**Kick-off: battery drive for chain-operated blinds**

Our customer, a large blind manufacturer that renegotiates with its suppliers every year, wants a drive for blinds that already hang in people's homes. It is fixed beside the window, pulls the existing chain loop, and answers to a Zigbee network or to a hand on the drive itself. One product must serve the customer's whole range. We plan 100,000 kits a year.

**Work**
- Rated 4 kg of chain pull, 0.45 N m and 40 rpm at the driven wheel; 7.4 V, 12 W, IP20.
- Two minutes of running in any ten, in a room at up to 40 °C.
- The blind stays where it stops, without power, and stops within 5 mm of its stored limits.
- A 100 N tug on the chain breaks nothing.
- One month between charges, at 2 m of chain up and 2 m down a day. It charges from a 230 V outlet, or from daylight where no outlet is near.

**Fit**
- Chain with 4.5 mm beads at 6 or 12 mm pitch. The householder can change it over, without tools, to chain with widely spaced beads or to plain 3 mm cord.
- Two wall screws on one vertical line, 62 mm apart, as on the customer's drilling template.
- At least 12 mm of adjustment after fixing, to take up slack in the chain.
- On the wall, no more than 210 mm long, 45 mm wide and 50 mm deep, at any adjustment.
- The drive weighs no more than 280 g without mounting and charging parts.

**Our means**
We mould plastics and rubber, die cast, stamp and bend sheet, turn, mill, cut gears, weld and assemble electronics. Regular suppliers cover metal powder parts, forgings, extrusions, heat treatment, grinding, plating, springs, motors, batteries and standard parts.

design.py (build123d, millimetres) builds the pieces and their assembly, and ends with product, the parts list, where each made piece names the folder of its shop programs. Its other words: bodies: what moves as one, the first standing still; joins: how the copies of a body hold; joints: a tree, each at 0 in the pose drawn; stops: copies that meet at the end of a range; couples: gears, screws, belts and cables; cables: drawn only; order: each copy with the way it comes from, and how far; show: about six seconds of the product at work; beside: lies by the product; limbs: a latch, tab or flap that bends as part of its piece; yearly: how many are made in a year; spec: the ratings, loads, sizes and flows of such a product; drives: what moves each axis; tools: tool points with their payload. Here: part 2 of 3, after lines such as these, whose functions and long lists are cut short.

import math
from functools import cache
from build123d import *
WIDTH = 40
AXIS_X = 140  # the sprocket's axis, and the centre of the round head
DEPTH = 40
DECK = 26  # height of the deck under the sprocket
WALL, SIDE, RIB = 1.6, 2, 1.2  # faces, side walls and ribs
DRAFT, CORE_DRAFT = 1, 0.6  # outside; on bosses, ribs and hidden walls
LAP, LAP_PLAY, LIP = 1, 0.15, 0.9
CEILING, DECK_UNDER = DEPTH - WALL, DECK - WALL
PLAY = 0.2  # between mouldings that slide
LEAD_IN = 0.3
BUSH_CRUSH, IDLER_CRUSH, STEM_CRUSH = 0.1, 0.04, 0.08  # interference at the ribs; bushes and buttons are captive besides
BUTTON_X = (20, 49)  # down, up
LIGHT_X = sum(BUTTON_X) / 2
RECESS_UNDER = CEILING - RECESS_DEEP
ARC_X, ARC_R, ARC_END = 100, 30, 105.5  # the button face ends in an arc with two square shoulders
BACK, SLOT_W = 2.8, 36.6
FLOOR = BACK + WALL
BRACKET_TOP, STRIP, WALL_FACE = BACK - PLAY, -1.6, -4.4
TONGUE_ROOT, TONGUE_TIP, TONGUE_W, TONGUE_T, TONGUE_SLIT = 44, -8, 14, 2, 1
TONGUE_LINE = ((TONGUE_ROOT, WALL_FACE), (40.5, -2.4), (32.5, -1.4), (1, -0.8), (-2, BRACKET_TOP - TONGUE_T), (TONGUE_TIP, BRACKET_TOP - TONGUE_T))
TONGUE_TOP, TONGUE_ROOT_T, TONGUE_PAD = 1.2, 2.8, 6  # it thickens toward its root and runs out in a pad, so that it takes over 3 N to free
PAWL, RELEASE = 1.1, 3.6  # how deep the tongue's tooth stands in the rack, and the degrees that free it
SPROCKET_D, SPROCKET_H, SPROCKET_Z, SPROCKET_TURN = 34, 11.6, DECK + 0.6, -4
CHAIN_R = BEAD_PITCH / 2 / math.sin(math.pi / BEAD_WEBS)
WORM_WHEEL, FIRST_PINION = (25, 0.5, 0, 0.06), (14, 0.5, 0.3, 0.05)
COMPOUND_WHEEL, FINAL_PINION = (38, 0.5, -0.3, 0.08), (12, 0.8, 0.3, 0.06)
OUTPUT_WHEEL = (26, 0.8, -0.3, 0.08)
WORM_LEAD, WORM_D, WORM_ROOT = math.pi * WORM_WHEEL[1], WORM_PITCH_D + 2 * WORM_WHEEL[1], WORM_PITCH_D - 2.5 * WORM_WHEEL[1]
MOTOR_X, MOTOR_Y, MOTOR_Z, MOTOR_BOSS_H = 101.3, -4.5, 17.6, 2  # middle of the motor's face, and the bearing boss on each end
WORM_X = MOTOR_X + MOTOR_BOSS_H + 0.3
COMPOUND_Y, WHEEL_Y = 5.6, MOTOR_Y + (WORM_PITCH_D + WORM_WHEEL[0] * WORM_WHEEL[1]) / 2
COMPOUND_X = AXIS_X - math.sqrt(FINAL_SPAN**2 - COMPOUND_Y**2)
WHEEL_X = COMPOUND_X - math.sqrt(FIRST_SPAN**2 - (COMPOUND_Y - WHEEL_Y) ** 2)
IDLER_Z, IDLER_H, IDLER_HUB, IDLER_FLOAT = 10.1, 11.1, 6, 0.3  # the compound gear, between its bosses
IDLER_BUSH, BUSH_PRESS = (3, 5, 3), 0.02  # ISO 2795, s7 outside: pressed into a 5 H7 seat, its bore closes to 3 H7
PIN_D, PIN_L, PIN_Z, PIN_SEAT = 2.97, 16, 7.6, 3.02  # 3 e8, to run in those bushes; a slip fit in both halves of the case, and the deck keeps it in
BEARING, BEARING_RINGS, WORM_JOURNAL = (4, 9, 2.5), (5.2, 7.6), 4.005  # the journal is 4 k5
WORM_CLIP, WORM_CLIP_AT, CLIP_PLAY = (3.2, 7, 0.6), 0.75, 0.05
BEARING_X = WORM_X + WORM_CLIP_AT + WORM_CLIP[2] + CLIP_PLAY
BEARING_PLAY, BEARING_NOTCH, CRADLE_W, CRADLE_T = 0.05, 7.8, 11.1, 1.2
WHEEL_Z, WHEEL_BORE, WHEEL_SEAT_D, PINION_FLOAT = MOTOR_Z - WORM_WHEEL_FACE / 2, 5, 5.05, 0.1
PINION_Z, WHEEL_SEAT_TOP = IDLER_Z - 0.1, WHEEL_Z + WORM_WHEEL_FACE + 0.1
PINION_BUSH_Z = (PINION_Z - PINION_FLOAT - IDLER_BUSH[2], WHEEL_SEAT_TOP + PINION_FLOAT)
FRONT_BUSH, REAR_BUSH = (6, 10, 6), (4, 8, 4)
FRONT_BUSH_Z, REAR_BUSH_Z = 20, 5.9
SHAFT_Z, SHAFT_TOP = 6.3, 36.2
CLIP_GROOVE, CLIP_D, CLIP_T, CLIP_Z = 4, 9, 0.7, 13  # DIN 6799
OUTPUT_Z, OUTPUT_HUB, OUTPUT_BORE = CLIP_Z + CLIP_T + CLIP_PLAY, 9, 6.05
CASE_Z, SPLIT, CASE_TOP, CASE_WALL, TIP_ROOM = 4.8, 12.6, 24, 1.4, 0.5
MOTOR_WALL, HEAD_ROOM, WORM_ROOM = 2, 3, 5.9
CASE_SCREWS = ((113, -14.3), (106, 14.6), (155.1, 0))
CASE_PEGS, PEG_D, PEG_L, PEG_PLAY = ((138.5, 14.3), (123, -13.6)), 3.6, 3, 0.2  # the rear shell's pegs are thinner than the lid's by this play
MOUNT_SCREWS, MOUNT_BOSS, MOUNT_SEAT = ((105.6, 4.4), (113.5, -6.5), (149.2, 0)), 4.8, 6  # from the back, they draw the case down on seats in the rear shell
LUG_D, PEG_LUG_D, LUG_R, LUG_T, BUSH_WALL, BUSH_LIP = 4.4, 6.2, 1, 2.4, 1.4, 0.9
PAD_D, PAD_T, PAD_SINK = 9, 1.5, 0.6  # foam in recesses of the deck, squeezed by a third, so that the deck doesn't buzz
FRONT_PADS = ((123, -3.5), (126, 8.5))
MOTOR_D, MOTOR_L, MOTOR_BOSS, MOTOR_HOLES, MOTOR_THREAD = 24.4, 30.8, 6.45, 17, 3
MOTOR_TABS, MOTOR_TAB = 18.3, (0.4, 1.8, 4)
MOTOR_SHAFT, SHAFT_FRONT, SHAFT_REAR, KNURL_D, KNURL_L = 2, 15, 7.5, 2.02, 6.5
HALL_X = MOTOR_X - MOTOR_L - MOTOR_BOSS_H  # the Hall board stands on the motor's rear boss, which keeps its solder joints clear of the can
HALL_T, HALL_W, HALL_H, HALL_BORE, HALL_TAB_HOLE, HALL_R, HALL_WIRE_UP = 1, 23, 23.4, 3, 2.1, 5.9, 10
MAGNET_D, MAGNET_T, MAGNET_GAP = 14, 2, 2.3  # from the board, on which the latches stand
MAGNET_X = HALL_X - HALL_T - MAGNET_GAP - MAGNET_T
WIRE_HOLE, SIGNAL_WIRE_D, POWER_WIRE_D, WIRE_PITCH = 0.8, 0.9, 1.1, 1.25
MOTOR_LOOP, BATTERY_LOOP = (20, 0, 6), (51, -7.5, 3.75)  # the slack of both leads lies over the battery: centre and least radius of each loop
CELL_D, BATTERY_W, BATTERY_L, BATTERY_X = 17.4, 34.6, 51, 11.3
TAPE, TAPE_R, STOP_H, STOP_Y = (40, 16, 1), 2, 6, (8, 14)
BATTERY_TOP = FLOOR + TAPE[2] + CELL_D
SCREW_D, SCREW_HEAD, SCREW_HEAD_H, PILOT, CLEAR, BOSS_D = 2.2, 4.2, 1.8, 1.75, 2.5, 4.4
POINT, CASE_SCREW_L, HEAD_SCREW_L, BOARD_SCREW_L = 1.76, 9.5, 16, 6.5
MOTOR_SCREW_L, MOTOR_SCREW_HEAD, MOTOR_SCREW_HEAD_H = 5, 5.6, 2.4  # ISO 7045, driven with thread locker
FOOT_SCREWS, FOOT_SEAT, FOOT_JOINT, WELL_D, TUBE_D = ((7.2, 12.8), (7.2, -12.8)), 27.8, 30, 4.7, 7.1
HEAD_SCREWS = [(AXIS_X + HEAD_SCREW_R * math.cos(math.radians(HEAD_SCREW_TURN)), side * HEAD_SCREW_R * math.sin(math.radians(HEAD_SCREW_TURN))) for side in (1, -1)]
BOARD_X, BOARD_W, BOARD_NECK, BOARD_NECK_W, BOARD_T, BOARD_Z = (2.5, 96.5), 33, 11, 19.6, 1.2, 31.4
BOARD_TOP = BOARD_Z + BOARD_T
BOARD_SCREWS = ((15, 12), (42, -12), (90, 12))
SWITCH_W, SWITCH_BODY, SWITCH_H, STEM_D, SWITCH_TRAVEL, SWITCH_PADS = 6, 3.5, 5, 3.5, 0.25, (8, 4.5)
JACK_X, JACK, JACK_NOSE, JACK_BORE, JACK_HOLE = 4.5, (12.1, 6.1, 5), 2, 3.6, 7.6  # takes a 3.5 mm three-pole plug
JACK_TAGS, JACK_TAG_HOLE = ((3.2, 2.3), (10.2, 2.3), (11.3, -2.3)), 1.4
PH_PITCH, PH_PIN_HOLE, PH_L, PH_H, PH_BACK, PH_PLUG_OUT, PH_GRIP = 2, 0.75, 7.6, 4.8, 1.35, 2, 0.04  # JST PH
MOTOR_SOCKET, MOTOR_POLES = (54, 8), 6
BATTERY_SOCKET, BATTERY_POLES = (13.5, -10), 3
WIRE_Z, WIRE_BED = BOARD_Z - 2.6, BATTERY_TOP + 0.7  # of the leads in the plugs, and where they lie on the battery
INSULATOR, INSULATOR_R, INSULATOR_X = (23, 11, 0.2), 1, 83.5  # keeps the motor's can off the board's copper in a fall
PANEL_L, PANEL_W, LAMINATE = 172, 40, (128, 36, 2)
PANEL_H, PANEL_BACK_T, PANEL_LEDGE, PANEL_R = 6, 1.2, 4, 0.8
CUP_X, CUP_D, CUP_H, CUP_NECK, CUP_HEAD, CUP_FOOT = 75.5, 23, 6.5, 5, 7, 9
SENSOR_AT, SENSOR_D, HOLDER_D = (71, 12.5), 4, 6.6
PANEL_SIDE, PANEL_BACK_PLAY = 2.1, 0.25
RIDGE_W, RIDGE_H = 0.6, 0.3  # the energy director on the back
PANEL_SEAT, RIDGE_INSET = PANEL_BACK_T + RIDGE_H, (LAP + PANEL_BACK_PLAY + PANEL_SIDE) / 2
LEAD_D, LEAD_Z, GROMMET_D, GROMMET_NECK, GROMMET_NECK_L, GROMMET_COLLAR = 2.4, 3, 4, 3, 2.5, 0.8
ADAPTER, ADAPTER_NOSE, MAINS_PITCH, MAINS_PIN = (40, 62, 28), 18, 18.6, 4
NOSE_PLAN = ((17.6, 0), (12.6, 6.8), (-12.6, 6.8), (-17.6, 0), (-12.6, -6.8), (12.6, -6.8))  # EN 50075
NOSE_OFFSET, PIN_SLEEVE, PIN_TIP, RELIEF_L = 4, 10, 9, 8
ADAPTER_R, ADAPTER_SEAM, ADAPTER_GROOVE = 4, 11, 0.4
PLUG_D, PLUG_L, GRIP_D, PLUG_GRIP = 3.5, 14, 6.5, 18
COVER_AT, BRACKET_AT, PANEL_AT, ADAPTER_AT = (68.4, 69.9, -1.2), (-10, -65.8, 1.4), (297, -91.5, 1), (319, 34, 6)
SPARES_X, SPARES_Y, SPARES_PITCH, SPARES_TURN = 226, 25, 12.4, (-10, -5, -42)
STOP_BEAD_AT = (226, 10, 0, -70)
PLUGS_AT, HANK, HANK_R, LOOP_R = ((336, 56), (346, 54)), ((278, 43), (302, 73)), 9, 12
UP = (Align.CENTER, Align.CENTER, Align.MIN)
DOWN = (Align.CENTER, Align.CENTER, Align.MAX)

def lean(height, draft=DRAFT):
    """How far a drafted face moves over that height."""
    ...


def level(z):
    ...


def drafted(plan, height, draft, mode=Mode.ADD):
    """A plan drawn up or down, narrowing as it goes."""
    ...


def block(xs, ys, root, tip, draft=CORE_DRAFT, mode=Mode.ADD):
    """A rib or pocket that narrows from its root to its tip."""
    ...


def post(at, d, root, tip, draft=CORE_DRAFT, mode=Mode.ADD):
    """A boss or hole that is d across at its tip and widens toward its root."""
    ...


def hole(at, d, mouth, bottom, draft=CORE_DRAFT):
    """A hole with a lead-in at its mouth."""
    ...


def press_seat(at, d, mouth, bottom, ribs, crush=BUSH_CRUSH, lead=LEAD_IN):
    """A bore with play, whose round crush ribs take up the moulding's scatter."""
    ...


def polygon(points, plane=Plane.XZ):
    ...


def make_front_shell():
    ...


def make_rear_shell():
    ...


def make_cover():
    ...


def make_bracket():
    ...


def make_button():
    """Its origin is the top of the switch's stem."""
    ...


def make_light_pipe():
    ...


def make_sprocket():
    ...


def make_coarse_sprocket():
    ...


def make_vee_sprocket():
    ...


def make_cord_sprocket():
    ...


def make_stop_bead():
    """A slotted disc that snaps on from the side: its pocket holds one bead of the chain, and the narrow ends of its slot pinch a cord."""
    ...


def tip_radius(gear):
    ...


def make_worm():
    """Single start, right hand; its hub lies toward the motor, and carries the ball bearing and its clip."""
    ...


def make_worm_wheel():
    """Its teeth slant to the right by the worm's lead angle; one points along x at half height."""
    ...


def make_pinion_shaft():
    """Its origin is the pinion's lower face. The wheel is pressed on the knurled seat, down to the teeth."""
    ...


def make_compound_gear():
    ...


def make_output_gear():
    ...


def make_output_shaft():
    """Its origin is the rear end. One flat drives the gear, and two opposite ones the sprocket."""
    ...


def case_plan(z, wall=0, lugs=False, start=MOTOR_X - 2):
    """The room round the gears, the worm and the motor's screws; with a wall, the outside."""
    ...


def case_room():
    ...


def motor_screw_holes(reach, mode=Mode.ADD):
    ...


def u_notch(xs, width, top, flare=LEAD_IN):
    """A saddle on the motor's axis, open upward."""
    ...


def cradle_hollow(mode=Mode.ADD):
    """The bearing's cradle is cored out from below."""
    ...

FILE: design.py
def make_gearcase():
    floor, half, pocket_end = CASE_Z + CASE_WALL, MOTOR_HOLES / 2 + HEAD_ROOM + CASE_WALL, BEARING_X + BEARING[2] + BEARING_PLAY
    cradle_top, bush_top = CASE_TOP - CASE_WALL - PLAY, PINION_BUSH_Z[0] + IDLER_BUSH[2]
    with BuildPart() as case:
        drafted(case_plan(SPLIT, CASE_WALL, lugs=True), CASE_Z - SPLIT, CORE_DRAFT)
        add(case_room(), mode=Mode.SUBTRACT)
        # the wall that carries the motor, and the cradle that holds the worm's bearing by its outer ring
        block((MOTOR_X - 1, MOTOR_X + MOTOR_WALL), (MOTOR_Y - half, MOTOR_Y + half), SPLIT, CASE_TOP)
        block((MOTOR_X, pocket_end + CRADLE_T), (MOTOR_Y - CRADLE_W / 2, MOTOR_Y + CRADLE_W / 2), floor, cradle_top)
        block((MOTOR_X - 5, MOTOR_X), (-WIDTH, WIDTH), 0, DEPTH, 0, Mode.SUBTRACT)
        cradle_hollow(Mode.SUBTRACT)
        post((WHEEL_X, WHEEL_Y), 2 * (tip_radius(WORM_WHEEL) + LEAD_IN), cradle_top, WHEEL_Z - TIP_ROOM, mode=Mode.SUBTRACT)
        u_notch((MOTOR_X, MOTOR_X + MOTOR_WALL), MOTOR_BOSS + 0.1, CASE_TOP)
        u_notch((MOTOR_X + MOTOR_WALL, pocket_end + CRADLE_T), BEARING_NOTCH, cradle_top, 0.1)
        u_notch((BEARING_X - BEARING_PLAY, pocket_end), BEARING[1] + BEARING_PLAY, cradle_top, 0.1)
        motor_screw_holes(MOTOR_WALL, Mode.SUBTRACT)
        post((WHEEL_X, WHEEL_Y), IDLER_BUSH[1] + 2 * BUSH_WALL, floor, bush_top - 0.1)
        press_seat((WHEEL_X, WHEEL_Y), IDLER_BUSH[1], bush_top - 0.1, PINION_BUSH_Z[0], 8, IDLER_CRUSH)
        post((COMPOUND_X, COMPOUND_Y), IDLER_HUB, floor, IDLER_Z - 0.1)
        hole((COMPOUND_X, COMPOUND_Y), PIN_SEAT, IDLER_Z - 0.1, PIN_Z, 0)
        for at in MOUNT_SCREWS:
            post(at, MOUNT_BOSS, floor, SPLIT - PLAY)
        for (x, y), way in ((MOUNT_SCREWS[0], -1), (MOUNT_SCREWS[2], 1)):  # these two are tied to the wall
            block((x, x + way * (MOUNT_BOSS + CASE_WALL) / 2), (y - MOUNT_BOSS / 3, y + MOUNT_BOSS / 3), floor, SPLIT - PLAY)
        post((AXIS_X, 0), REAR_BUSH[1] + 2 * CASE_WALL - 0.2, floor, REAR_BUSH_Z + REAR_BUSH[2] - 0.1)
        press_seat((AXIS_X, 0), REAR_BUSH[1], REAR_BUSH_Z + REAR_BUSH[2] - 0.1, REAR_BUSH_Z, 10)
        for at in MOUNT_SCREWS:
            hole(at, PILOT + 0.1, CASE_Z, SPLIT, 0)
        for at in CASE_SCREWS:
            hole(at, PILOT + 0.1, SPLIT, CASE_Z, 0)
        for at in CASE_PEGS:
            hole(at, PEG_D + 0.1, SPLIT, CASE_Z, 0)
    return case.part


@cache
def lid_room():
    with BuildPart() as room:
        extrude(case_plan(SPLIT), CASE_TOP - CASE_WALL - SPLIT, taper=CORE_DRAFT)
    return room.part


def make_gearcase_lid():
    ceiling, start, boss = CASE_TOP - CASE_WALL, MOTOR_X + MOTOR_WALL + 0.1, FRONT_BUSH[1] + 2 * BUSH_WALL
    bush_top = FRONT_BUSH_Z + FRONT_BUSH[2]
    with BuildPart() as lid:
        extrude(case_plan(SPLIT, CASE_WALL), CASE_TOP - SPLIT, taper=DRAFT)
        extrude(case_plan(SPLIT, CASE_WALL, lugs=True), LUG_T, taper=DRAFT)
        add(lid_room(), mode=Mode.SUBTRACT)
        block((MOTOR_X - 5, start + lean(DEPTH - SPLIT, CORE_DRAFT)), (-WIDTH, WIDTH), DEPTH, SPLIT, mode=Mode.SUBTRACT)
        block((BEARING_X + PLAY, BEARING_X + BEARING[2] - PLAY), (MOTOR_Y - RIB, MOTOR_Y + RIB), ceiling, MOTOR_Z + BEARING[1] / 2 + BEARING_PLAY)
        post((WHEEL_X, WHEEL_Y), IDLER_BUSH[1] + 2 * BUSH_WALL, ceiling, PINION_BUSH_Z[1] + 0.1)
        press_seat((WHEEL_X, WHEEL_Y), IDLER_BUSH[1], PINION_BUSH_Z[1] + 0.1, PINION_BUSH_Z[1] + IDLER_BUSH[2], 8, IDLER_CRUSH)
        post((COMPOUND_X, COMPOUND_Y), IDLER_HUB, ceiling, IDLER_Z + IDLER_H + IDLER_FLOAT)
        hole((COMPOUND_X, COMPOUND_Y), PIN_SEAT, IDLER_Z + IDLER_H + IDLER_FLOAT, CASE_TOP, 0)
        post((AXIS_X, 0), boss, FRONT_BUSH_Z + 0.1, bush_top + BUSH_LIP - LEAD_IN, 0)
        post((AXIS_X, 0), boss - 2 * LEAD_IN, bush_top + BUSH_LIP - LEAD_IN, bush_top + BUSH_LIP, 45)
        press_seat((AXIS_X, 0), FRONT_BUSH[1], FRONT_BUSH_Z + 0.1, bush_top, 12)
        post((AXIS_X, 0), FRONT_BUSH[1] - 2, bush_top, bush_top + BUSH_LIP, 0, Mode.SUBTRACT)
        for at in CASE_SCREWS:
            post(at, CLEAR - 0.1, SPLIT + LUG_T, SPLIT, 0, Mode.SUBTRACT)
        for at in CASE_PEGS:
            post(at, PEG_D, SPLIT, SPLIT - PEG_L + LEAD_IN, 0)
            post(at, PEG_D - 2 * LEAD_IN, SPLIT - PEG_L + LEAD_IN, SPLIT - PEG_L, 45)
    return lid.part


def make_damping_pad():
    with BuildPart() as pad:
        Cylinder(PAD_D / 2, PAD_T, align=UP)
    return pad.part


def make_battery_tape():
    with BuildPart() as tape:
        with BuildSketch():
            RectangleRounded(*TAPE[:2], TAPE_R)
        extrude(amount=TAPE[2])
    return tape.part


def make_insulator():
    with BuildPart() as sheet:
        with BuildSketch():
            RectangleRounded(*INSULATOR[:2], INSULATOR_R)
        extrude(amount=INSULATOR[2])
    return sheet.part


# ---------------------------------------------------------------- boards


def poles(count, middle=0):
    return [middle + (k - (count - 1) / 2) * PH_PITCH for k in range(count)]


BOARD_OUTLINE = [(BOARD_X[0], -BOARD_NECK_W / 2), (BOARD_NECK, -BOARD_NECK_W / 2), (BOARD_NECK, -BOARD_W / 2), (BOARD_X[1], -BOARD_W / 2)]
BOARD_OUTLINE += [(x, -y) for x, y in BOARD_OUTLINE[::-1]]
BOARD_R = 1
HALL_OUTLINE = [(x * HALL_W / 2, y * HALL_H / 2) for x, y in ((-1, -1), (1, -1), (1, 1), (-1, 1))]
HALL_WIRES = [(y + MOTOR_Y, HALL_WIRE_UP) for y in poles(MOTOR_POLES, MOTOR_SOCKET[1])]  # seen from the foot


def make_main_board():
    with BuildPart() as board:
        with BuildSketch():
            Polygon(*BOARD_OUTLINE, align=None)
            fillet(vertices(), BOARD_R)
            with Locations(*BOARD_SCREWS):
                Circle(CLEAR / 2, mode=Mode.SUBTRACT)
            with Locations(*[(JACK_X + x, y) for x, y in JACK_TAGS]):
                Circle(JACK_TAG_HOLE / 2, mode=Mode.SUBTRACT)
            for (x, middle), count in ((MOTOR_SOCKET, MOTOR_POLES), (BATTERY_SOCKET, BATTERY_POLES)):
                with Locations(*[(x, y) for y in poles(count, middle)]):
                    Circle(PH_PIN_HOLE / 2, mode=Mode.SUBTRACT)
        extrude(amount=BOARD_T)
    return board.part


def make_hall_board():
    with BuildPart() as board:
        with BuildSketch():
            Polygon(*HALL_OUTLINE, align=None)
            fillet(vertices(), BOARD_R)
            Circle(HALL_BORE / 2, mode=Mode.SUBTRACT)
            with GridLocations(MOTOR_TABS, 0, 2, 1):
                Circle(HALL_TAB_HOLE / 2, mode=Mode.SUBTRACT)
            with Locations(*HALL_WIRES):
                Circle(WIRE_HOLE / 2, mode=Mode.SUBTRACT)
        extrude(amount=HALL_T)
    return board.part


# ---------------------------------------------------------------- solar panel


def panel_plan(z, inset=0):
    with BuildSketch(level(z)) as plan:
        SlotOverall(PANEL_L - 2 * inset, PANEL_W - 2 * inset)
    return plan.sketch


@cache
def panel_room():
    """The hollow behind the panel's face, with the seat of its back and the notch for the lead."""
    bed, half = PANEL_H - LAMINATE[2], LAMINATE[0] / 2 + LEAD_IN + WALL
    with BuildPart() as room:
        extrude(panel_plan(PANEL_SEAT, PANEL_SIDE), PANEL_H - WALL - PANEL_SEAT, taper=DRAFT)
        block((-half, half), (-PANEL_W, PANEL_W), PANEL_H, bed - RIB, 0, Mode.SUBTRACT)
        extrude(panel_plan(0, LAP), PANEL_SEAT)
        with BuildSketch(Plane.YZ.offset(PANEL_L / 2 - 3)):
            with Locations((0, LEAD_Z)):
                Circle(GROMMET_NECK / 2)
                Rectangle(GROMMET_NECK, LEAD_Z, align=(Align.CENTER, Align.MAX))
        extrude(amount=4)
    return room.part


def make_panel_frame():
    length, width, thick = LAMINATE
    with BuildPart() as frame:
        extrude(panel_plan(0), PANEL_H, taper=DRAFT)
        fillet(edges().group_by(Axis.Z)[-1], PANEL_R)
        add(panel_room(), mode=Mode.SUBTRACT)
        with Locations((0, 0, PANEL_H)):
            Box(length + 2 * PLAY, width + 2 * PLAY, thick, align=DOWN, mode=Mode.SUBTRACT)
            Box(length - 2 * PANEL_LEDGE, width - 2 * PANEL_LEDGE, PANEL_H, align=DOWN, mode=Mode.SUBTRACT)
        for x in (CUP_X, -CUP_X):
            hole((x, 0), CUP_NECK + PLAY, PANEL_H, PANEL_H - WALL, 0)
        post(SENSOR_AT, HOLDER_D - 1 + 0.1, PANEL_H, PANEL_H - WALL, 0, Mode.SUBTRACT)
    return frame.part


def make_panel_back():
    """A ridge all round directs the ultrasound into the frame's ledge. It is drawn unmelted; in the weld the back sinks in by its height"""
    y = PANEL_W / 2 - RIDGE_INSET
    ridge = polygon([(y - RIDGE_W / 2, PANEL_BACK_T), (y + RIDGE_W / 2, PANEL_BACK_T), (y, PANEL_SEAT)], Plane.YZ)
    with BuildPart() as back:
        extrude(panel_plan(0, LAP + PANEL_BACK_PLAY), PANEL_BACK_T)
        sweep(ridge, panel_plan(PANEL_BACK_T, RIDGE_INSET).wire())
    return back.part


# ---------------------------------------------------------------- bought parts


def make_motor():
    """Its face lies on z = 0 and the can behind it."""
    with BuildPart() as motor:
        Cylinder(MOTOR_D / 2, MOTOR_L, align=DOWN)
        fillet(edges().group_by(Axis.Z)[-1], 0.9)
        post((0, 0), MOTOR_BOSS, MOTOR_BOSS_H, -MOTOR_L - MOTOR_BOSS_H, 0)
        with Locations((0, 0, -MOTOR_L)):
            with GridLocations(MOTOR_TABS, 0, 2, 1):
                Box(*MOTOR_TAB, align=DOWN)
        with GridLocations(MOTOR_HOLES, 0, 2, 1):
            Cylinder(MOTOR_THREAD / 2, 4, align=DOWN, mode=Mode.SUBTRACT)
        Cylinder(MOTOR_SHAFT / 2 + 0.02, 4 * MOTOR_L, mode=Mode.SUBTRACT)
    return motor.part


def make_motor_shaft():
    """The motor comes with its shaft knurled where the worm sits."""
    with BuildPart() as shaft:
        post((0, 0), MOTOR_SHAFT, -MOTOR_L - SHAFT_REAR, SHAFT_FRONT, 0)
        chamfer(edges().filter_by(GeomType.CIRCLE), LEAD_IN)
        post((0, 0), KNURL_D, SHAFT_FRONT - LEAD_IN - KNURL_L, SHAFT_FRONT - LEAD_IN, 0)
    return shaft.part


def ring(bore, outside, height, edge=LEAD_IN):
    with BuildPart() as bush:
        Cylinder(outside / 2, height, align=UP)
        Cylinder(bore / 2, height, align=UP, mode=Mode.SUBTRACT)
        chamfer(edges().filter_by(GeomType.CIRCLE), edge)
    return bush.part


def make_front_bush():
    return ring(*FRONT_BUSH)


def make_rear_bush():
    return ring(*REAR_BUSH)


def make_idler_bush():
    bore, outside, height = IDLER_BUSH
    return ring(bore, outside + BUSH_PRESS, height, 0.2)


def make_bearing_inner_ring():
    return ring(BEARING[0], BEARING_RINGS[0], BEARING[2], 0.1)


def make_bearing_outer_ring():
    """With its balls and cage, drawn as one ring"""
    _, outside, width = BEARING
    with BuildPart() as race:
        add(ring(BEARING_RINGS[0] + 0.1, outside, width, 0.1))
        for face, way in ((0, 1), (width, -1)):
            post((0, 0), BEARING_RINGS[1], face, face + way * LEAD_IN, 0, Mode.SUBTRACT)
    return race.part


def make_encoder_magnet():
    return ring(MOTOR_SHAFT - 0.03, MAGNET_D, MAGNET_T, 0.2)


def make_gear_pin():
    with BuildPart() as pin:
        Cylinder(PIN_D / 2, PIN_L, align=UP)
        chamfer(edges().filter_by(GeomType.CIRCLE), 0.25)
    return pin.part


def e_clip(groove, outside, thickness):
    """Open toward +x."""
    jaw = [(0, 0.425 * groove), (0.375 * groove, 0.425 * groove), (outside / 2, 0.65 * groove)]
    with BuildPart() as clip:
        with BuildSketch():
            Circle(outside / 2)
            Circle(groove / 2, mode=Mode.SUBTRACT)
            Polygon(*[(x, -y) for x, y in jaw], *jaw[::-1], align=None, mode=Mode.SUBTRACT)
        extrude(amount=thickness)
    return clip.part


def make_e_clip():
    return e_clip(CLIP_GROOVE, CLIP_D, CLIP_T)


def make_worm_clip():
    return e_clip(*WORM_CLIP)


def screw(d, length, head, height, point):
    """A pan head with a cross recess."""
    with BuildPart() as part:
        revolve(polygon([(0, -length), (d / 2 - min(point / 2, d / 2 - 0.2), -length), (d / 2, point - length), (d / 2, 0), (head / 2, 0), (head / 2, height), (0, height)]), Axis.Z)
        fillet(edges().group_by(Axis.Z)[-1], 0.45 * height)
        with BuildSketch(level(height)):
            Rectangle(0.55 * head, 0.13 * head)
            Rectangle(0.13 * head, 0.55 * head)
        extrude(amount=-0.6 * height, mode=Mode.SUBTRACT)
    return part.part


def make_motor_screw():
    return screw(MOTOR_THREAD, MOTOR_SCREW_L, MOTOR_SCREW_HEAD, MOTOR_SCREW_HEAD_H, 0.4)


def make_case_screw():
    return screw(SCREW_D, CASE_SCREW_L, SCREW_HEAD, SCREW_HEAD_H, POINT)


def make_head_screw():
    return screw(SCREW_D, HEAD_SCREW_L, SCREW_HEAD, SCREW_HEAD_H, POINT)


def make_board_screw():
    return screw(SCREW_D, BOARD_SCREW_L, SCREW_HEAD, SCREW_HEAD_H, POINT)


def make_battery():
    """Two cells side by side in a sleeve; the groove between them, which holds their protection board, is drawn filled"""
    with BuildPart() as pack:
        with BuildSketch(Plane.YZ):
            with Locations((0, CELL_D / 2)):
                SlotOverall(BATTERY_W, CELL_D)
        extrude(amount=BATTERY_L)
        fillet(faces().filter_by(Axis.X).edges(), 1)
    return pack.part


def make_switch():
    side, span = SWITCH_W / 2, SWITCH_PADS[0] / 2 + 0.5
    leg = [(side - 0.3, 1), (side - 0.3, 1.3), (side + 0.7, 1.3), (side + 0.7, 0.3), (span, 0.3), (span, 0), (side + 0.4, 0), (side + 0.4, 1)]
    with BuildPart() as body:
        Box(SWITCH_W, SWITCH_W, SWITCH_BODY, align=UP)
        post((0, 0), STEM_D + 0.2, SWITCH_BODY, SWITCH_BODY - 1.3, 0, Mode.SUBTRACT)
        for y in (SWITCH_PADS[1] / 2, -SWITCH_PADS[1] / 2):
            for way in (1, -1):
                extrude(polygon([(way * x, z) for x, z in leg], Plane.XZ.offset(y)), 0.35, both=True)
    return body.part


def make_switch_stem():
    with BuildPart() as stem:
        post((0, 0), STEM_D, SWITCH_BODY - 1.3 + SWITCH_TRAVEL, SWITCH_H, 0)
        chamfer(edges().group_by(Axis.Z)[-1], 0.15)
    return stem.part


def make_charging_socket():
    """It hangs under the board, with its mouth toward the foot."""
    length, width, height = JACK
    with BuildPart() as jack:
        Box(length, width, height, align=(Align.MIN, Align.CENTER, Align.MAX))
        with Locations(Plane((-JACK_NOSE, 0, -height / 2), z_dir=(1, 0, 0))):
            Cylinder(height / 2 - 0.1, JACK_NOSE, align=UP)
            Cylinder(JACK_BORE / 2, length + JACK_NOSE, align=UP, mode=Mode.SUBTRACT)
        with Locations(*JACK_TAGS):
            Box(1.2, 0.3, 2.5, align=UP)
    return jack.part


def ph_socket(count):
    """It hangs under the board, with its mouth toward +x and a keyway in its lid."""
    width, mouth = (count + 1) * PH_PITCH, PH_L - PH_BACK
    with BuildPart() as socket:
        block((-PH_BACK, mouth), (-width / 2, width / 2), 0, -PH_H, 0)
        block((1, mouth), (0.55 - width / 2, width / 2 - 0.55), -0.9, 0.5 - PH_H, 0, Mode.SUBTRACT)
        block((2, mouth), (-1.1, 1.1), -1, -PH_H, 0, Mode.SUBTRACT)
        with Locations(*[(0, y) for y in poles(count)]):
            Box(0.5, 0.5, 3.4, align=UP)
    return socket.part


def ph_plug(count):
    width, end = (count + 1) * PH_PITCH - 1.1 + PH_GRIP, PH_L - PH_BACK + PH_PLUG_OUT
    with BuildPart() as plug:
        block((1, end), (-width / 2, width / 2), -0.95, 0.55 - PH_H, 0)
        block((2.2, end), (-1, 1), -1, -PH_H, 0)
        block((end - 1, end), (-width / 2 - 0.5, width / 2 + 0.5), -0.95, 0.55 - PH_H, 0)
    return plug.part


def make_motor_socket():
    return ph_socket(MOTOR_POLES)


def make_motor_plug():
    return ph_plug(MOTOR_POLES)


def make_battery_socket():
    return ph_socket(BATTERY_POLES)


def make_battery_plug():
    return ph_plug(BATTERY_POLES)


def make_solar_laminate():
    with BuildPart() as laminate:
        Box(*LAMINATE, align=UP)
    return laminate.part


def make_suction_cup():
    """Its mushroom head is pushed through the frame."""
    neck, head, foot, rim = CUP_NECK / 2, CUP_HEAD / 2, CUP_FOOT / 2, CUP_D / 2
    with BuildPart() as cup:
        with BuildSketch(Plane.XZ):
            with BuildLine():
                Polyline((0, 3), (0, -WALL - 2), (neck - 0.5, -WALL - 2), (head, -WALL - 0.6), (head, -WALL), (neck, -WALL), (neck, 0), (foot, 0), (foot, 2))
                SagittaArc((foot, 2), (rim, CUP_H - 0.4), -0.5)
                Line((rim, CUP_H - 0.4), (rim - 0.4, CUP_H))
                SagittaArc((rim - 0.4, CUP_H), (0, 3), 0.8)
            make_face()
        revolve(axis=Axis.Z)
    return cup.part


def make_sensor_holder():
    with BuildPart() as holder:
        post((0, 0), HOLDER_D, 0, 0.5, 0)
        post((0, 0), HOLDER_D - 1, 0, -3, 0)
        post((0, 0), SENSOR_D, 0.5, -3, 0, Mode.SUBTRACT)
    return holder.part


def make_light_sensor():
    with BuildPart() as sensor:
        post((0, 0), SENSOR_D, -3, 0.4, 0)
        fillet(edges().group_by(Axis.Z)[-1], 0.6)
    return sensor.part


def make_lead_grommet():
    """It is moulded on the panel's lead. Its neck lies in the frame's wall, and its collar between frame and back takes a pull."""
    with BuildPart() as grommet:
        with Locations((0, 0, -GROMMET_NECK_L)):
            Box(2.8, GROMMET_D + 1, GROMMET_COLLAR, align=DOWN)
        post((0, 0), GROMMET_NECK - 0.2, -GROMMET_NECK_L, 0.1, 0)
        post((0, 0), GROMMET_D - 1, 0.1, 6, 5)
    return grommet.part


def make_adapter():
    width, length, deep = ADAPTER
    with BuildPart() as case:
        with Locations((0, -NOSE_OFFSET)):
            Box(width, length, deep, align=UP)
        fillet(edges().filter_by(Axis.Z), ADAPTER_R)
        fillet(edges().group_by(Axis.Z)[-1], 2)
        with BuildSketch(level(ADAPTER_SEAM)):  # the seam between its halves
            with Locations((0, -NOSE_OFFSET)):
                Rectangle(width + 1, length + 1)
                RectangleRounded(width - 2 * ADAPTER_GROOVE, length - 2 * ADAPTER_GROOVE, ADAPTER_R - ADAPTER_GROOVE, mode=Mode.SUBTRACT)
        extrude(amount=ADAPTER_GROOVE, mode=Mode.SUBTRACT)
        with BuildSketch():
            Polygon(*NOSE_PLAN, align=None)
            fillet(vertices(), 2)
        extrude(amount=-ADAPTER_NOSE)
        for x in (MAINS_PITCH / 2, -MAINS_PITCH / 2):
            post((x, 0), MAINS_PIN - 0.2, -ADAPTER_NOSE, -ADAPTER_NOSE - PIN_SLEEVE, 0)
        with Locations(Plane((0, -NOSE_OFFSET - length / 2, deep / 2), z_dir=(0, -1, 0))):
            Cone(3.4, 2.2, RELIEF_L, align=UP)
    return case.part


def make_adapter_pin():
    with BuildPart() as pin:
        Cylinder(MAINS_PIN / 2, PIN_TIP, align=DOWN)
        fillet(edges().group_by(Axis.Z)[0], 1.4)
    return pin.part


def make_plug_grip():
    with BuildPart() as grip:
        post((0, 0), GRIP_D, 0, -PLUG_GRIP, 0)
        chamfer(edges().group_by(Axis.Z)[0], 1.5)
    return grip.part


def make_plug_pin():
    with BuildPart() as pin:
        post((0, 0), PLUG_D, 0, PLUG_L, 0)
        chamfer(edges().group_by(Axis.Z)[-1], 0.9)
    return pin.part


# ---------------------------------------------------------------- places


def meshing(gear, at, mate, mate_at, mate_turn):
    """The angle at which a gear's teeth stand in the gaps of its mate."""
    line = math.degrees(math.atan2(at[1] - mate_at[1], at[0] - mate_at[0]))
    return line + 180 + (180 - mate[0] * (mate_turn - line)) / gear[0]


def place(x, y, z, turn=0):
    return Location((x, y, z), (0, 0, turn))


def on_motor(x, turn=0):
    """A place on the motor's axis; a part's z points toward the head."""
    return Plane((x, MOTOR_Y, MOTOR_Z), x_dir=(0, 1, 0), z_dir=(1, 0, 0)).location * Rot(0, 0, turn)


def from_behind(at, z):
    return Location((*at, z), (180, 0, 0))


def spare(k):
    return Location((SPARES_X, SPARES_Y + k * SPARES_PITCH, SPROCKET_D / 2), (-90, 0, SPARES_TURN[k]))


def plug_at(x, y, heading):
    return place(x, y, GRIP_D / 2, heading) * Rot(0, 90, 0)


COMPOUND_TURN = meshing(FINAL_PINION, (COMPOUND_X, COMPOUND_Y), OUTPUT_WHEEL, (AXIS_X, 0), SPROCKET_TURN)
WHEEL_TURN = meshing(FIRST_PINION, (WHEEL_X, WHEEL_Y), COMPOUND_WHEEL, (COMPOUND_X, COMPOUND_Y), COMPOUND_TURN)
WORM_TURN = (WORM_WHEEL[0] * (270 - WHEEL_TURN) + 360 * (WORM_X - WHEEL_X) / WORM_LEAD) % 360
COVER = place(*COVER_AT[:2], 0, COVER_AT[2]) * Pos(-ARC_X, 0, -DECK - PLAY)
BRACKET = place(*BRACKET_AT[:2], BRACKET_TOP, BRACKET_AT[2]) * Rot(180, 0, 0)
PANEL = place(*PANEL_AT[:2], 0, PANEL_AT[2])
MAINS = place(*ADAPTER_AT[:2], ADAPTER[0] / 2, ADAPTER_AT[2]) * Plane((0, 0, 0), x_dir=(0, 0, -1), z_dir=(0, -1, 0)).location
PLUGS = [plug_at(*at, -90) for at in PLUGS_AT]
HALL = Plane((HALL_X, MOTOR_Y, MOTOR_Z), x_dir=(0, -1, 0), z_dir=(-1, 0, 0)).location
SWITCHES = [place(x, 0, BOARD_TOP, 90) for x in BUTTON_X]
MOTOR_PLUG, BATTERY_PLUG = place(*MOTOR_SOCKET, BOARD_Z, 180), place(*BATTERY_SOCKET, BOARD_Z)

if __name__ == "__main__":
    button, pad, idler_bush, cup = make_button(), make_damping_pad(), make_idler_bush(), make_suction_cup()
    switch, stem, grip, plug_pin, mains_pin = make_switch(), make_switch_stem(), make_plug_grip(), make_plug_pin(), make_adapter_pin()
    motor_screw, case_screw, head_screw, board_screw = make_motor_screw(), make_case_screw(), make_head_screw(), make_board_screw()
    assembly = Compound(children=[
        Location() * make_rear_shell(),  # Rear shell-1
        Location() * make_front_shell(),  # Front shell-1
        *[from_behind(at, BACK) * head_screw for at in HEAD_SCREWS],  # Head screw
        *[place(*at, SPLIT + LUG_T) * case_screw for at in CASE_SCREWS],  # Case screw
        *[from_behind(at, FOOT_SEAT) * case_screw for at in FOOT_SCREWS],  # Case screw
        *[from_behind(at, BACK) * case_screw for at in MOUNT_SCREWS],  # Case screw
        *[place(x, 0, BOARD_TOP + SWITCH_H, turn) * button for x, turn in zip(BUTTON_X, (180, 0))],  # Button
        place(LIGHT_X, 0, RECESS_UNDER) * make_light_pipe(),  # Light pipe-1
        place(AXIS_X, 0, SPROCKET_Z, SPROCKET_TURN) * make_sprocket(),  # Sprocket-1
        Location() * make_gearcase(),  # Gearcase-1
        Location() * make_gearcase_lid(),  # Gearcase lid-1
        *[from_behind(at, DECK_UNDER + PAD_SINK) * pad for at in FRONT_PADS],  # Damping pad
        place(AXIS_X, 0, FRONT_BUSH_Z) * make_front_bush(),  # Front bush-1
        place(AXIS_X, 0, REAR_BUSH_Z) * make_rear_bush(),  # Rear bush-1
        place(AXIS_X, 0, SHAFT_Z, SPROCKET_TURN) * make_output_shaft(),  # Output shaft-1
        place(AXIS_X, 0, OUTPUT_Z, SPROCKET_TURN) * make_output_gear(),  # Output gear-1
        place(AXIS_X, 0, OUTPUT_Z - CLIP_T, SPROCKET_TURN) * make_e_clip(),  # E-clip-1
        place(COMPOUND_X, COMPOUND_Y, PIN_Z) * make_gear_pin(),  # Gear pin-1
        place(COMPOUND_X, COMPOUND_Y, IDLER_Z, COMPOUND_TURN) * make_compound_gear(),  # Compound gear-1
        *[place(COMPOUND_X, COMPOUND_Y, z) * idler_bush for z in (IDLER_Z, IDLER_Z + IDLER_H - IDLER_BUSH[2])],  # Idler bush
        *[place(WHEEL_X, WHEEL_Y, z) * idler_bush for z in PINION_BUSH_Z],  # Idler bush
        place(WHEEL_X, WHEEL_Y, PINION_Z, WHEEL_TURN) * make_pinion_shaft(),  # Pinion shaft-1
        place(WHEEL_X, WHEEL_Y, WHEEL_Z, WHEEL_TURN) * make_worm_wheel(),  # Worm wheel-1
        on_motor(WORM_X, WORM_TURN) * make_worm(),  # Worm-1
        on_motor(BEARING_X) * make_bearing_inner_ring(),  # Bearing inner ring-1
        on_motor(BEARING_X) * make_bearing_outer_ring(),  # Bearing outer ring-1
        on_motor(BEARING_X - WORM_CLIP[2]) * make_worm_clip(),  # Worm clip-1
        on_motor(MOTOR_X) * make_motor(),  # Motor-1
        on_motor(MOTOR_X) * make_motor_shaft(),  # Motor shaft-1
        *[on_motor(MOTOR_X + MOTOR_WALL - lean(MOTOR_Z - SPLIT, CORE_DRAFT)) * Pos(y, 0) * motor_screw for y in (MOTOR_HOLES / 2, -MOTOR_HOLES / 2)],  # Motor screw
        HALL * make_hall_board(),  # Hall board-1
        on_motor(MAGNET_X) * make_encoder_magnet(),  # Encoder magnet-1
        place(BATTERY_X + BATTERY_L / 2, 0, FLOOR) * make_battery_tape(),  # Battery tape-1
        place(BATTERY_X, 0, FLOOR + TAPE[2]) * make_battery(),  # Battery-1
        place(0, 0, BOARD_Z) * make_main_board(),  # Main board-1
        from_behind((INSULATOR_X, MOTOR_Y), BOARD_Z) * make_insulator(),  # Insulator-1
        *[from_behind(at, BOARD_Z) * board_screw for at in BOARD_SCREWS],  # Board screw
        *[at * switch for at in SWITCHES],  # Switch
        *[at * stem for at in SWITCHES],  # Switch stem
        place(JACK_X, 0, BOARD_Z) * make_charging_socket(),  # Charging socket-1
        MOTOR_PLUG * make_motor_socket(),  # Motor socket-1
        MOTOR_PLUG * make_motor_plug(),  # Motor plug-1
        BATTERY_PLUG * make_battery_socket(),  # Battery socket-1
        BATTERY_PLUG * make_battery_plug(),  # Battery plug-1
        COVER * make_cover(),  # Cover-1
        BRACKET * make_bracket(),  # Bracket-1
        spare(0) * make_cord_sprocket(),  # Cord sprocket-1
        spare(1) * make_vee_sprocket(),  # Vee sprocket-1
        spare(2) * make_coarse_sprocket(),  # Coarse sprocket-1
        place(*STOP_BEAD_AT) * make_stop_bead(),  # Stop bead-1
        PANEL * make_panel_frame(),  # Panel frame-1
        PANEL * make_panel_back(),  # Panel back-1
        PANEL * Pos(0, 0, PANEL_H - LAMINATE[2]) * make_solar_laminate(),  # Solar laminate-1
        *[PANEL * Pos(x, 0, PANEL_H) * cup for x in (-CUP_X, CUP_X)],  # Suction cup
        PANEL * Pos(*SENSOR_AT, PANEL_H) * make_sensor_holder(),  # Sensor holder-1
        PANEL * Pos(*SENSOR_AT, PANEL_H) * make_light_sensor(),  # Light sensor-1
        PANEL * Location((PANEL_L / 2, 0, LEAD_Z), (0, 90, 0)) * make_lead_grommet(),  # Lead grommet-1
        MAINS * make_adapter(),  # Adapter-1
        *[MAINS * Pos(x, 0, -ADAPTER_NOSE - PIN_SLEEVE) * mains_pin for x in (MAINS_PITCH / 2, -MAINS_PITCH / 2)],  # Adapter pin
        *[at * grip for at in PLUGS],  # Plug grip
        *[at * plug_pin for at in PLUGS],  # Plug pin
    ])

# ---------------------------------------------------------------- wiring


def cable(d, colour, points, at=Location()):
    """points: (x, y, z) and the way on, in the frame of at."""
    origin, through = at.position, []
    for point, way in points:
        through.append(["frame", list((at * Pos(*point)).position), list(((at * Pos(*way)).position - origin).normalized())])
    return {"d": d, "finish": f"{colour} plastic", "through": through}


def motor_wire(k, colour, d):
    """From the Hall board over the magnet, down along the battery and round into the plug: 95 long or more, so that it plugs in with the shells side by side."""
    y, (x, _, radius), mouth = poles(MOTOR_POLES, MOTOR_SOCKET[1])[k], MOTOR_LOOP, MOTOR_SOCKET[0] - PH_L + PH_BACK - PH_PLUG_OUT
    lane, high, back, on = radius + k * WIRE_PITCH, MOTOR_Z + HALL_WIRE_UP, (-1, 0, 0), (1, 0, 0)
    return cable(d, colour, [((HALL_X - HALL_T, -y, high), back), ((MAGNET_X - 1, -y, high), back), ((MAGNET_X - 13, -lane, WIRE_BED), back), ((x, -lane, WIRE_BED), back),
                             ((x - lane, 0, WIRE_BED), (0, 1, 0)), ((x, lane, WIRE_BED), on), ((mouth - 15, lane, WIRE_BED), on), ((mouth, y, WIRE_Z), on)])


def battery_wire(k, colour):
    """From the groove between the cells toward the head, up over the motor's lead and back into the plug: 75 long or more."""
    y, (x, middle, radius), mouth = poles(BATTERY_POLES, BATTERY_SOCKET[1])[-1 - k], BATTERY_LOOP, BATTERY_SOCKET[0] + PH_L - PH_BACK + PH_PLUG_OUT
    lane, start, high, back, on = radius + k * WIRE_PITCH, BATTERY_X + 6, WIRE_Z - 0.5, (-1, 0, 0), (1, 0, 0)
    return cable(POWER_WIRE_D, colour, [((start, middle + lane, BATTERY_TOP), (1, 0, 0.3)), ((start + 5, middle + lane, WIRE_BED), on), ((x - 14, middle + lane, WIRE_BED), on),
                                         ((x, middle + lane, high), on), ((x + lane, middle, high), (0, -1, 0)), ((x, middle - lane, high), back),
                                         ((mouth + 14, middle - lane, high), back), ((mouth, y, WIRE_Z), back)])


def panel_wires():
    """Plus, minus and the light signal; the sensor's second lead goes to the minus pad."""
    inlet, low, bed, pads, (x, y) = PANEL_L / 2 - GROMMET_NECK_L - GROMMET_COLLAR, PANEL_BACK_T + 0.6, PANEL_H - LAMINATE[2], LAMINATE[0] / 2 - 12, SENSOR_AT

    def to_pad(side):
        return [((pads + 6, 4 * side, low), (-1, 0, 0)), ((pads, 4 * side, bed), (-1, 0, 0.6))]

    def from_lead(side):
        return [((inlet, 0.7 * side, LEAD_Z), (-1, 0.3 * side, -0.3)), ((CUP_X + 1, 4.6 * side, low), (-1, 0.2 * side, 0))]

    return [cable(0.6, "red", from_lead(-1) + to_pad(-1), PANEL), cable(0.6, "black", from_lead(1) + to_pad(1), PANEL),
            cable(0.6, "yellow", [((inlet, 0.7, LEAD_Z + 0.7), (-1, 1, 0)), ((x + 5, y - 3, low), (-1, 0.7, 0)), ((x + 1, y, PANEL_H - 3), (-1, 0.5, 0.7))], PANEL),
            cable(0.6, "black", [((x - 1, y, PANEL_H - 3), (-1, 0, -0.7)), ((x - 6, y - 1, low), (-1, -0.3, 0)), ((pads, 5, bed), (-1, -0.5, 0.4))], PANEL)]


def adapter_lead(turns=4):
    start = MAINS * Pos(0, -ADAPTER[1] / 2 - NOSE_OFFSET - RELIEF_L, ADAPTER[2] / 2)
    way = start * Pos(0, -1)
    a, b = Vector(HANK[0]), Vector(HANK[1])
    along = (b - a).normalized()
    left = Vector(-along.Y, along.X)
    lap = [(a + left * HANK_R, along), (b + left * HANK_R, along), (b + along * HANK_R, -left), (b - left * HANK_R, -along), (a - left * HANK_R, -along), (a - along * HANK_R, left)]
    coil = (lap * turns + lap[:2])[1:]
    points = [(start.position, way.position - start.position), ((a.X - HANK_R - 1, a.Y - 10, ADAPTER[0] / 2 - 2), (0, 1, -0.15))]
    points += [((p.X, p.Y, LEAD_D / 2 + (len(coil) - 1 - k) * (LEAD_D + 0.2) / len(lap)), d) for k, (p, d) in enumerate(coil)]
    x, y = PLUGS_AT[0]
    points += [((x - 22, y + PLUG_GRIP + 18, LEAD_D / 2), (1, 0.1, 0)), ((x, y + PLUG_GRIP, GRIP_D / 2), (0, -1, 0))]
    return cable(LEAD_D, "white", points)


def panel_lead():
    start, (x, y) = (PANEL * Pos(PANEL_L / 2 + 6, 0, LEAD_Z)).position, PLUGS_AT[1]
    x, y, floor = x + LOOP_R, y + PLUG_GRIP, LEAD_D / 2
    points = [(start, (1, 0, 0)), ((start.X + 9, start.Y + 11, floor), (0, 1, 0)), ((x + LOOP_R, y - 50, floor), (0, 1, 0))]
    for k, z in enumerate((8, 9, 9, 7, 4.5, 3.5, GRIP_D / 2)):
        c, s = math.cos(k * math.pi / 2), math.sin(k * math.pi / 2)
        points.append(((x + LOOP_R * c, y + LOOP_R * s, z), (-s, c, 0)))
    return cable(LEAD_D, "white", points)


# ---------------------------------------------------------------- product


def made(name, material, finish, **more):
    return {name: {"folder": name.lower().replace(" ", "_"), "material": material, "finish": finish, **more}}


def bought(name, what, material, finish, grams):
    return {name: {"bought": what, "material": material, "finish": finish, "grams": grams}}


def put(copies, way=(0, 0, 1), travel=40):
    return {"put": [copies] if isinstance(copies, str) else copies, "from": list(way), "travel": travel}


def numbered(name, *numbers):
    return [f"{name}-{n}" for n in numbers]


def hinge(name, at, axis=(0, 0, 1)):
    return {"name": name, "type": "hinge", "on": "frame", "moves": name, "at": list(at), "axis": list(axis)}


WHITE, ORANGE, BEHIND = "#ecebe2 plastic", "#f79416 plastic", (0, 0, -1)
MOTOR_NAME = "brushed DC motor 370, 7.4 V, 9000 rpm, 8 mN m at 1.2 A, shaft at both ends"
BEARING_NAME = "deep groove ball bearing 618/4, 4 x 9 x 2.5"
SWITCH_NAME = "tactile switch 6 x 6 x 5, surface mount, 1.6 N"
ADAPTER_NAME, PLUG_NAME = "plug-in power supply 230 V to 5 V, 1 A, 5 W", "moulded plug 3.5 mm, three-pole"
SENSOR_NAME = "photoresistor 4 mm in a panel holder"
FLAT_WAY = (math.cos(math.radians(SPROCKET_TURN)), math.sin(math.radians(SPROCKET_TURN)), 0)
RATED = 0.45  # N m
CHAIN_PULL = 1000 * RATED / CHAIN_R

product = {
    "name": "Bead-chain blind drive",
    "yearly": 100000,
    "pieces": {
        **made("Rear shell", "ABS", WHITE), **made("Front shell", "ABS", WHITE), **made("Cover", "ABS", WHITE), **made("Button", "ABS", WHITE),
        **made("Light pipe", "PC", "clear"), **made("Bracket", "ABS", "#b4b6b4 plastic"),
        **made("Sprocket", "acetal (POM)", ORANGE), **made("Coarse sprocket", "acetal (POM)", ORANGE),
        **made("Vee sprocket", "acetal (POM)", ORANGE), **made("Cord sprocket", "acetal (POM)", ORANGE),
        **made("Stop bead", "acetal (POM)", WHITE),
        **made("Gearcase", "PA6-GF30", "dark grey plastic"), **made("Gearcase lid", "PA6-GF30", "dark grey plastic"),
        **made("Worm", "alloy steel 42CrMo4", "steel"), **made("Worm wheel", "phosphor bronze", "bronze"), **made("Pinion shaft", "alloy steel 42CrMo4", "steel"),
        **made("Compound gear", "alloy steel 42CrMo4", "steel"), **made("Output gear", "alloy steel 42CrMo4", "steel"),
        **made("Output shaft", "stainless steel 303", "stainless steel"),
        **made("Damping pad", "foam", "black foam"), **made("Battery tape", "foam", "grey foam"), **made("Insulator", "PET", "black plastic"),
        **made("Main board", "FR4", "green"), **made("Hall board", "FR4", "green"),
        **made("Panel frame", "ASA", WHITE), **made("Panel back", "ASA", WHITE),
        "Motor": {"bought": MOTOR_NAME, "material": "steel", "finish": "zinc steel", "grams": 54,
                  "threads": [{"male": False, "d": MOTOR_THREAD, "pitch": 0.5, "from": [x, 0, 0], "to": [x, 0, -4]} for x in (MOTOR_HOLES / 2, -MOTOR_HOLES / 2)]},
        **bought("Motor shaft", MOTOR_NAME, "steel", "steel", 1.3),
        **bought("Bearing inner ring", BEARING_NAME, "bearing steel 100Cr6", "ground steel", 0.17), **bought("Bearing outer ring", BEARING_NAME, "bearing steel 100Cr6", "ground steel", 0.5),
        **bought("Encoder magnet", "encoder ring magnet 14 x 2 x 2, bonded ferrite, 6 poles", "ferrite", "dark grey", 1.1),
        **bought("Front bush", "sintered bronze bush 6 x 10 x 6", "sintered bronze SINT-A50, oil-soaked", "bronze", 2),
        **bought("Rear bush", "sintered bronze bush 4 x 8 x 4", "sintered bronze SINT-A50, oil-soaked", "bronze", 1),
        **bought("Idler bush", "sintered bronze bush 3 x 5 x 3", "sintered bronze SINT-A50, oil-soaked", "bronze", 0.25),
        **bought("Gear pin", "hardened and ground axle pin 3 e8 x 16, steel", "hardened steel, 60 HRC", "ground steel", 0.9),
        "E-clip": {"bought": "DIN6799 4"}, "Worm clip": {"bought": "DIN6799 3.2"}, "Motor screw": {"bought": "ISO7045 M3x5"},
        "Case screw": {"bought": "TAPPING 2.2x9.5"}, "Head screw": {"bought": "TAPPING 2.2x16"}, "Board screw": {"bought": "TAPPING 2.2x6.5"},
        **bought("Battery", "lithium-ion battery pack 2 x 17500, 7.4 V, 1100 mAh, with protection board, thermistor and leads", "lithium cells in a PVC sleeve", "#2d6cc0 plastic", 54),
        **bought("Switch", SWITCH_NAME, "pa6", "black plastic", 0.25), **bought("Switch stem", SWITCH_NAME, "pom", "grey plastic", 0.03),
        **bought("Charging socket", "jack socket for boards 3.5 mm, three-pole, 0.5 A", "pa6, glass-filled", "black plastic", 0.35),
        **bought("Motor socket", "JST PH socket, 6 poles, side entry, 2 A", "pa6", "#efe6cf plastic", 0.5), **bought("Motor plug", "JST PH plug, 6 poles, 2 A", "pa6", "white plastic", 0.4),
        **bought("Battery socket", "JST PH socket, 3 poles, side entry, 2 A", "pa6", "#efe6cf plastic", 0.3), **bought("Battery plug", "JST PH plug, 3 poles, 2 A", "pa6", "white plastic", 0.2),
        **bought("Solar laminate", "small solar panel 5.5 V 0.6 W, 128 x 36 x 2, laminated", "silicon on fibreglass", "#17181c plastic", 14),
        **bought("Suction cup", "suction cup 23 mm with mushroom head", "soft PVC rubber", "clear", 0.9),
        **bought("Sensor holder", SENSOR_NAME, "pa6", "black plastic", 0.06), **bought("Light sensor", SENSOR_NAME, "ceramic", "#d9cfc6 plastic", 0.1),
        **bought("Lead grommet", "strain relief grommet for a 2.4 mm lead", "TPE", "white plastic", 0.1),
        **bought("Adapter", ADAPTER_NAME, "PC", WHITE, 45), **bought("Adapter pin", ADAPTER_NAME, "brass", "nickel", 1.1),
        **bought("Plug grip", PLUG_NAME, "PVC", "white plastic", 1), **bought("Plug pin", PLUG_NAME, "brass", "nickel", 1),
    },
    "bodies": {
        "frame": ["Rear shell-1"],
        "sprocket": ["Sprocket-1", "Output shaft-1", "Output gear-1", "E-clip-1"],
        "compound gear": ["Compound gear-1", "Idler bush-1", "Idler bush-2"],
        "worm wheel": ["Worm wheel-1", "Pinion shaft-1"],
        "rotor": ["Motor shaft-1", "Worm-1", "Bearing inner ring-1", "Worm clip-1", "Encoder magnet-1"],
        "down button": ["Button-1", "Switch stem-1"],
        "up button": ["Button-2", "Switch stem-2"],
    },
    "joins": [
        ["Sprocket-1", "Output shaft-1", "press"], ["E-clip-1", "Output shaft-1", "snap"],
        ["Worm-1", "Motor shaft-1", "press"], ["Encoder magnet-1", "Motor shaft-1", "press"], ["Hall board-1", "Motor-1", "solder"],
        ["Bearing inner ring-1", "Worm-1", "press"], ["Worm clip-1", "Worm-1", "snap"], ["Worm wheel-1", "Pinion shaft-1", "press"],
        ["Idler bush-3", "Gearcase-1", "press"], ["Idler bush-4", "Gearcase lid-1", "press"],
        ["Front bush-1", "Gearcase lid-1", "press"], ["Rear bush-1", "Gearcase-1", "press"], *[[bush, "Compound gear-1", "press"] for bush in numbered("Idler bush", 1, 2)],
        *[[pad, "Front shell-1", "glue"] for pad in numbered("Damping pad", 1, 2)],
        ["Battery tape-1", "Rear shell-1", "glue"], ["Battery-1", "Battery tape-1", "glue"], ["Insulator-1", "Main board-1", "glue"],
        ["Light pipe-1", "Front shell-1", "press"], ["Button-1", "Switch stem-1", "press"], ["Button-2", "Switch stem-2", "press"],
        *[[copy, "Main board-1", "solder"] for copy in ("Switch-1", "Switch-2", "Charging socket-1", "Motor socket-1", "Battery socket-1")],
        ["Motor plug-1", "Motor socket-1", "press"], ["Battery plug-1", "Battery socket-1", "press"],  # they click in on two bumps, and pull out by hand
        ["Panel back-1", "Panel frame-1", "weld"], ["Solar laminate-1", "Panel frame-1", "glue"], ["Sensor holder-1", "Panel frame-1", "glue"],
        ["Suction cup-1", "Panel frame-1", "snap"], ["Suction cup-2", "Panel frame-1", "snap"],
    ],
    "joints": [
        hinge("sprocket", (AXIS_X, 0, SPROCKET_Z)),
        hinge("compound gear", (COMPOUND_X, COMPOUND_Y, IDLER_Z)),
        hinge("worm wheel", (WHEEL_X, WHEEL_Y, IDLER_Z)),
        hinge("rotor", (MOTOR_X, MOTOR_Y, MOTOR_Z), (1, 0, 0)),
        *[{"name": name, "type": "slide", "on": "frame", "moves": name, "at": [x, 0, BOARD_TOP + SWITCH_H], "axis": list(BEHIND), "range": [0, SWITCH_TRAVEL]}
          for name, x in zip(("down button", "up button"), BUTTON_X)],
    ],
    "stops": [{"joint": name, "at": SWITCH_TRAVEL, "between": [f"Switch stem-{n}", f"Switch-{n}"]} for n, name in ((1, "down button"), (2, "up button"))],
    "couples": [
        {"follows": "compound gear", "drive": "sprocket", "ratio": -OUTPUT_WHEEL[0] / FINAL_PINION[0], "between": ["Compound gear-1", "Output gear-1"]},
        {"follows": "worm wheel", "drive": "compound gear", "ratio": -COMPOUND_WHEEL[0] / FIRST_PINION[0], "between": ["Pinion shaft-1", "Compound gear-1"]},
        {"follows": "rotor", "drive": "worm wheel", "ratio": -WORM_WHEEL[0], "between": ["Worm-1", "Worm wheel-1"]},
    ],
    "limbs": [{"name": "release", "of": "Bracket-1", "box": [[TONGUE_TIP - 1, -TONGUE_W / 2 - 0.5, WALL_FACE - 1], [TONGUE_LINE[1][0], TONGUE_W / 2 + 0.5, BACK]],
               "at": list((BRACKET * Pos(TONGUE_LINE[1][0], 0, TONGUE_LINE[1][1] + TONGUE_ROOT_T / 2)).position), "axis": list(-Plane(BRACKET).y_dir), "range": [0, RELEASE]}],
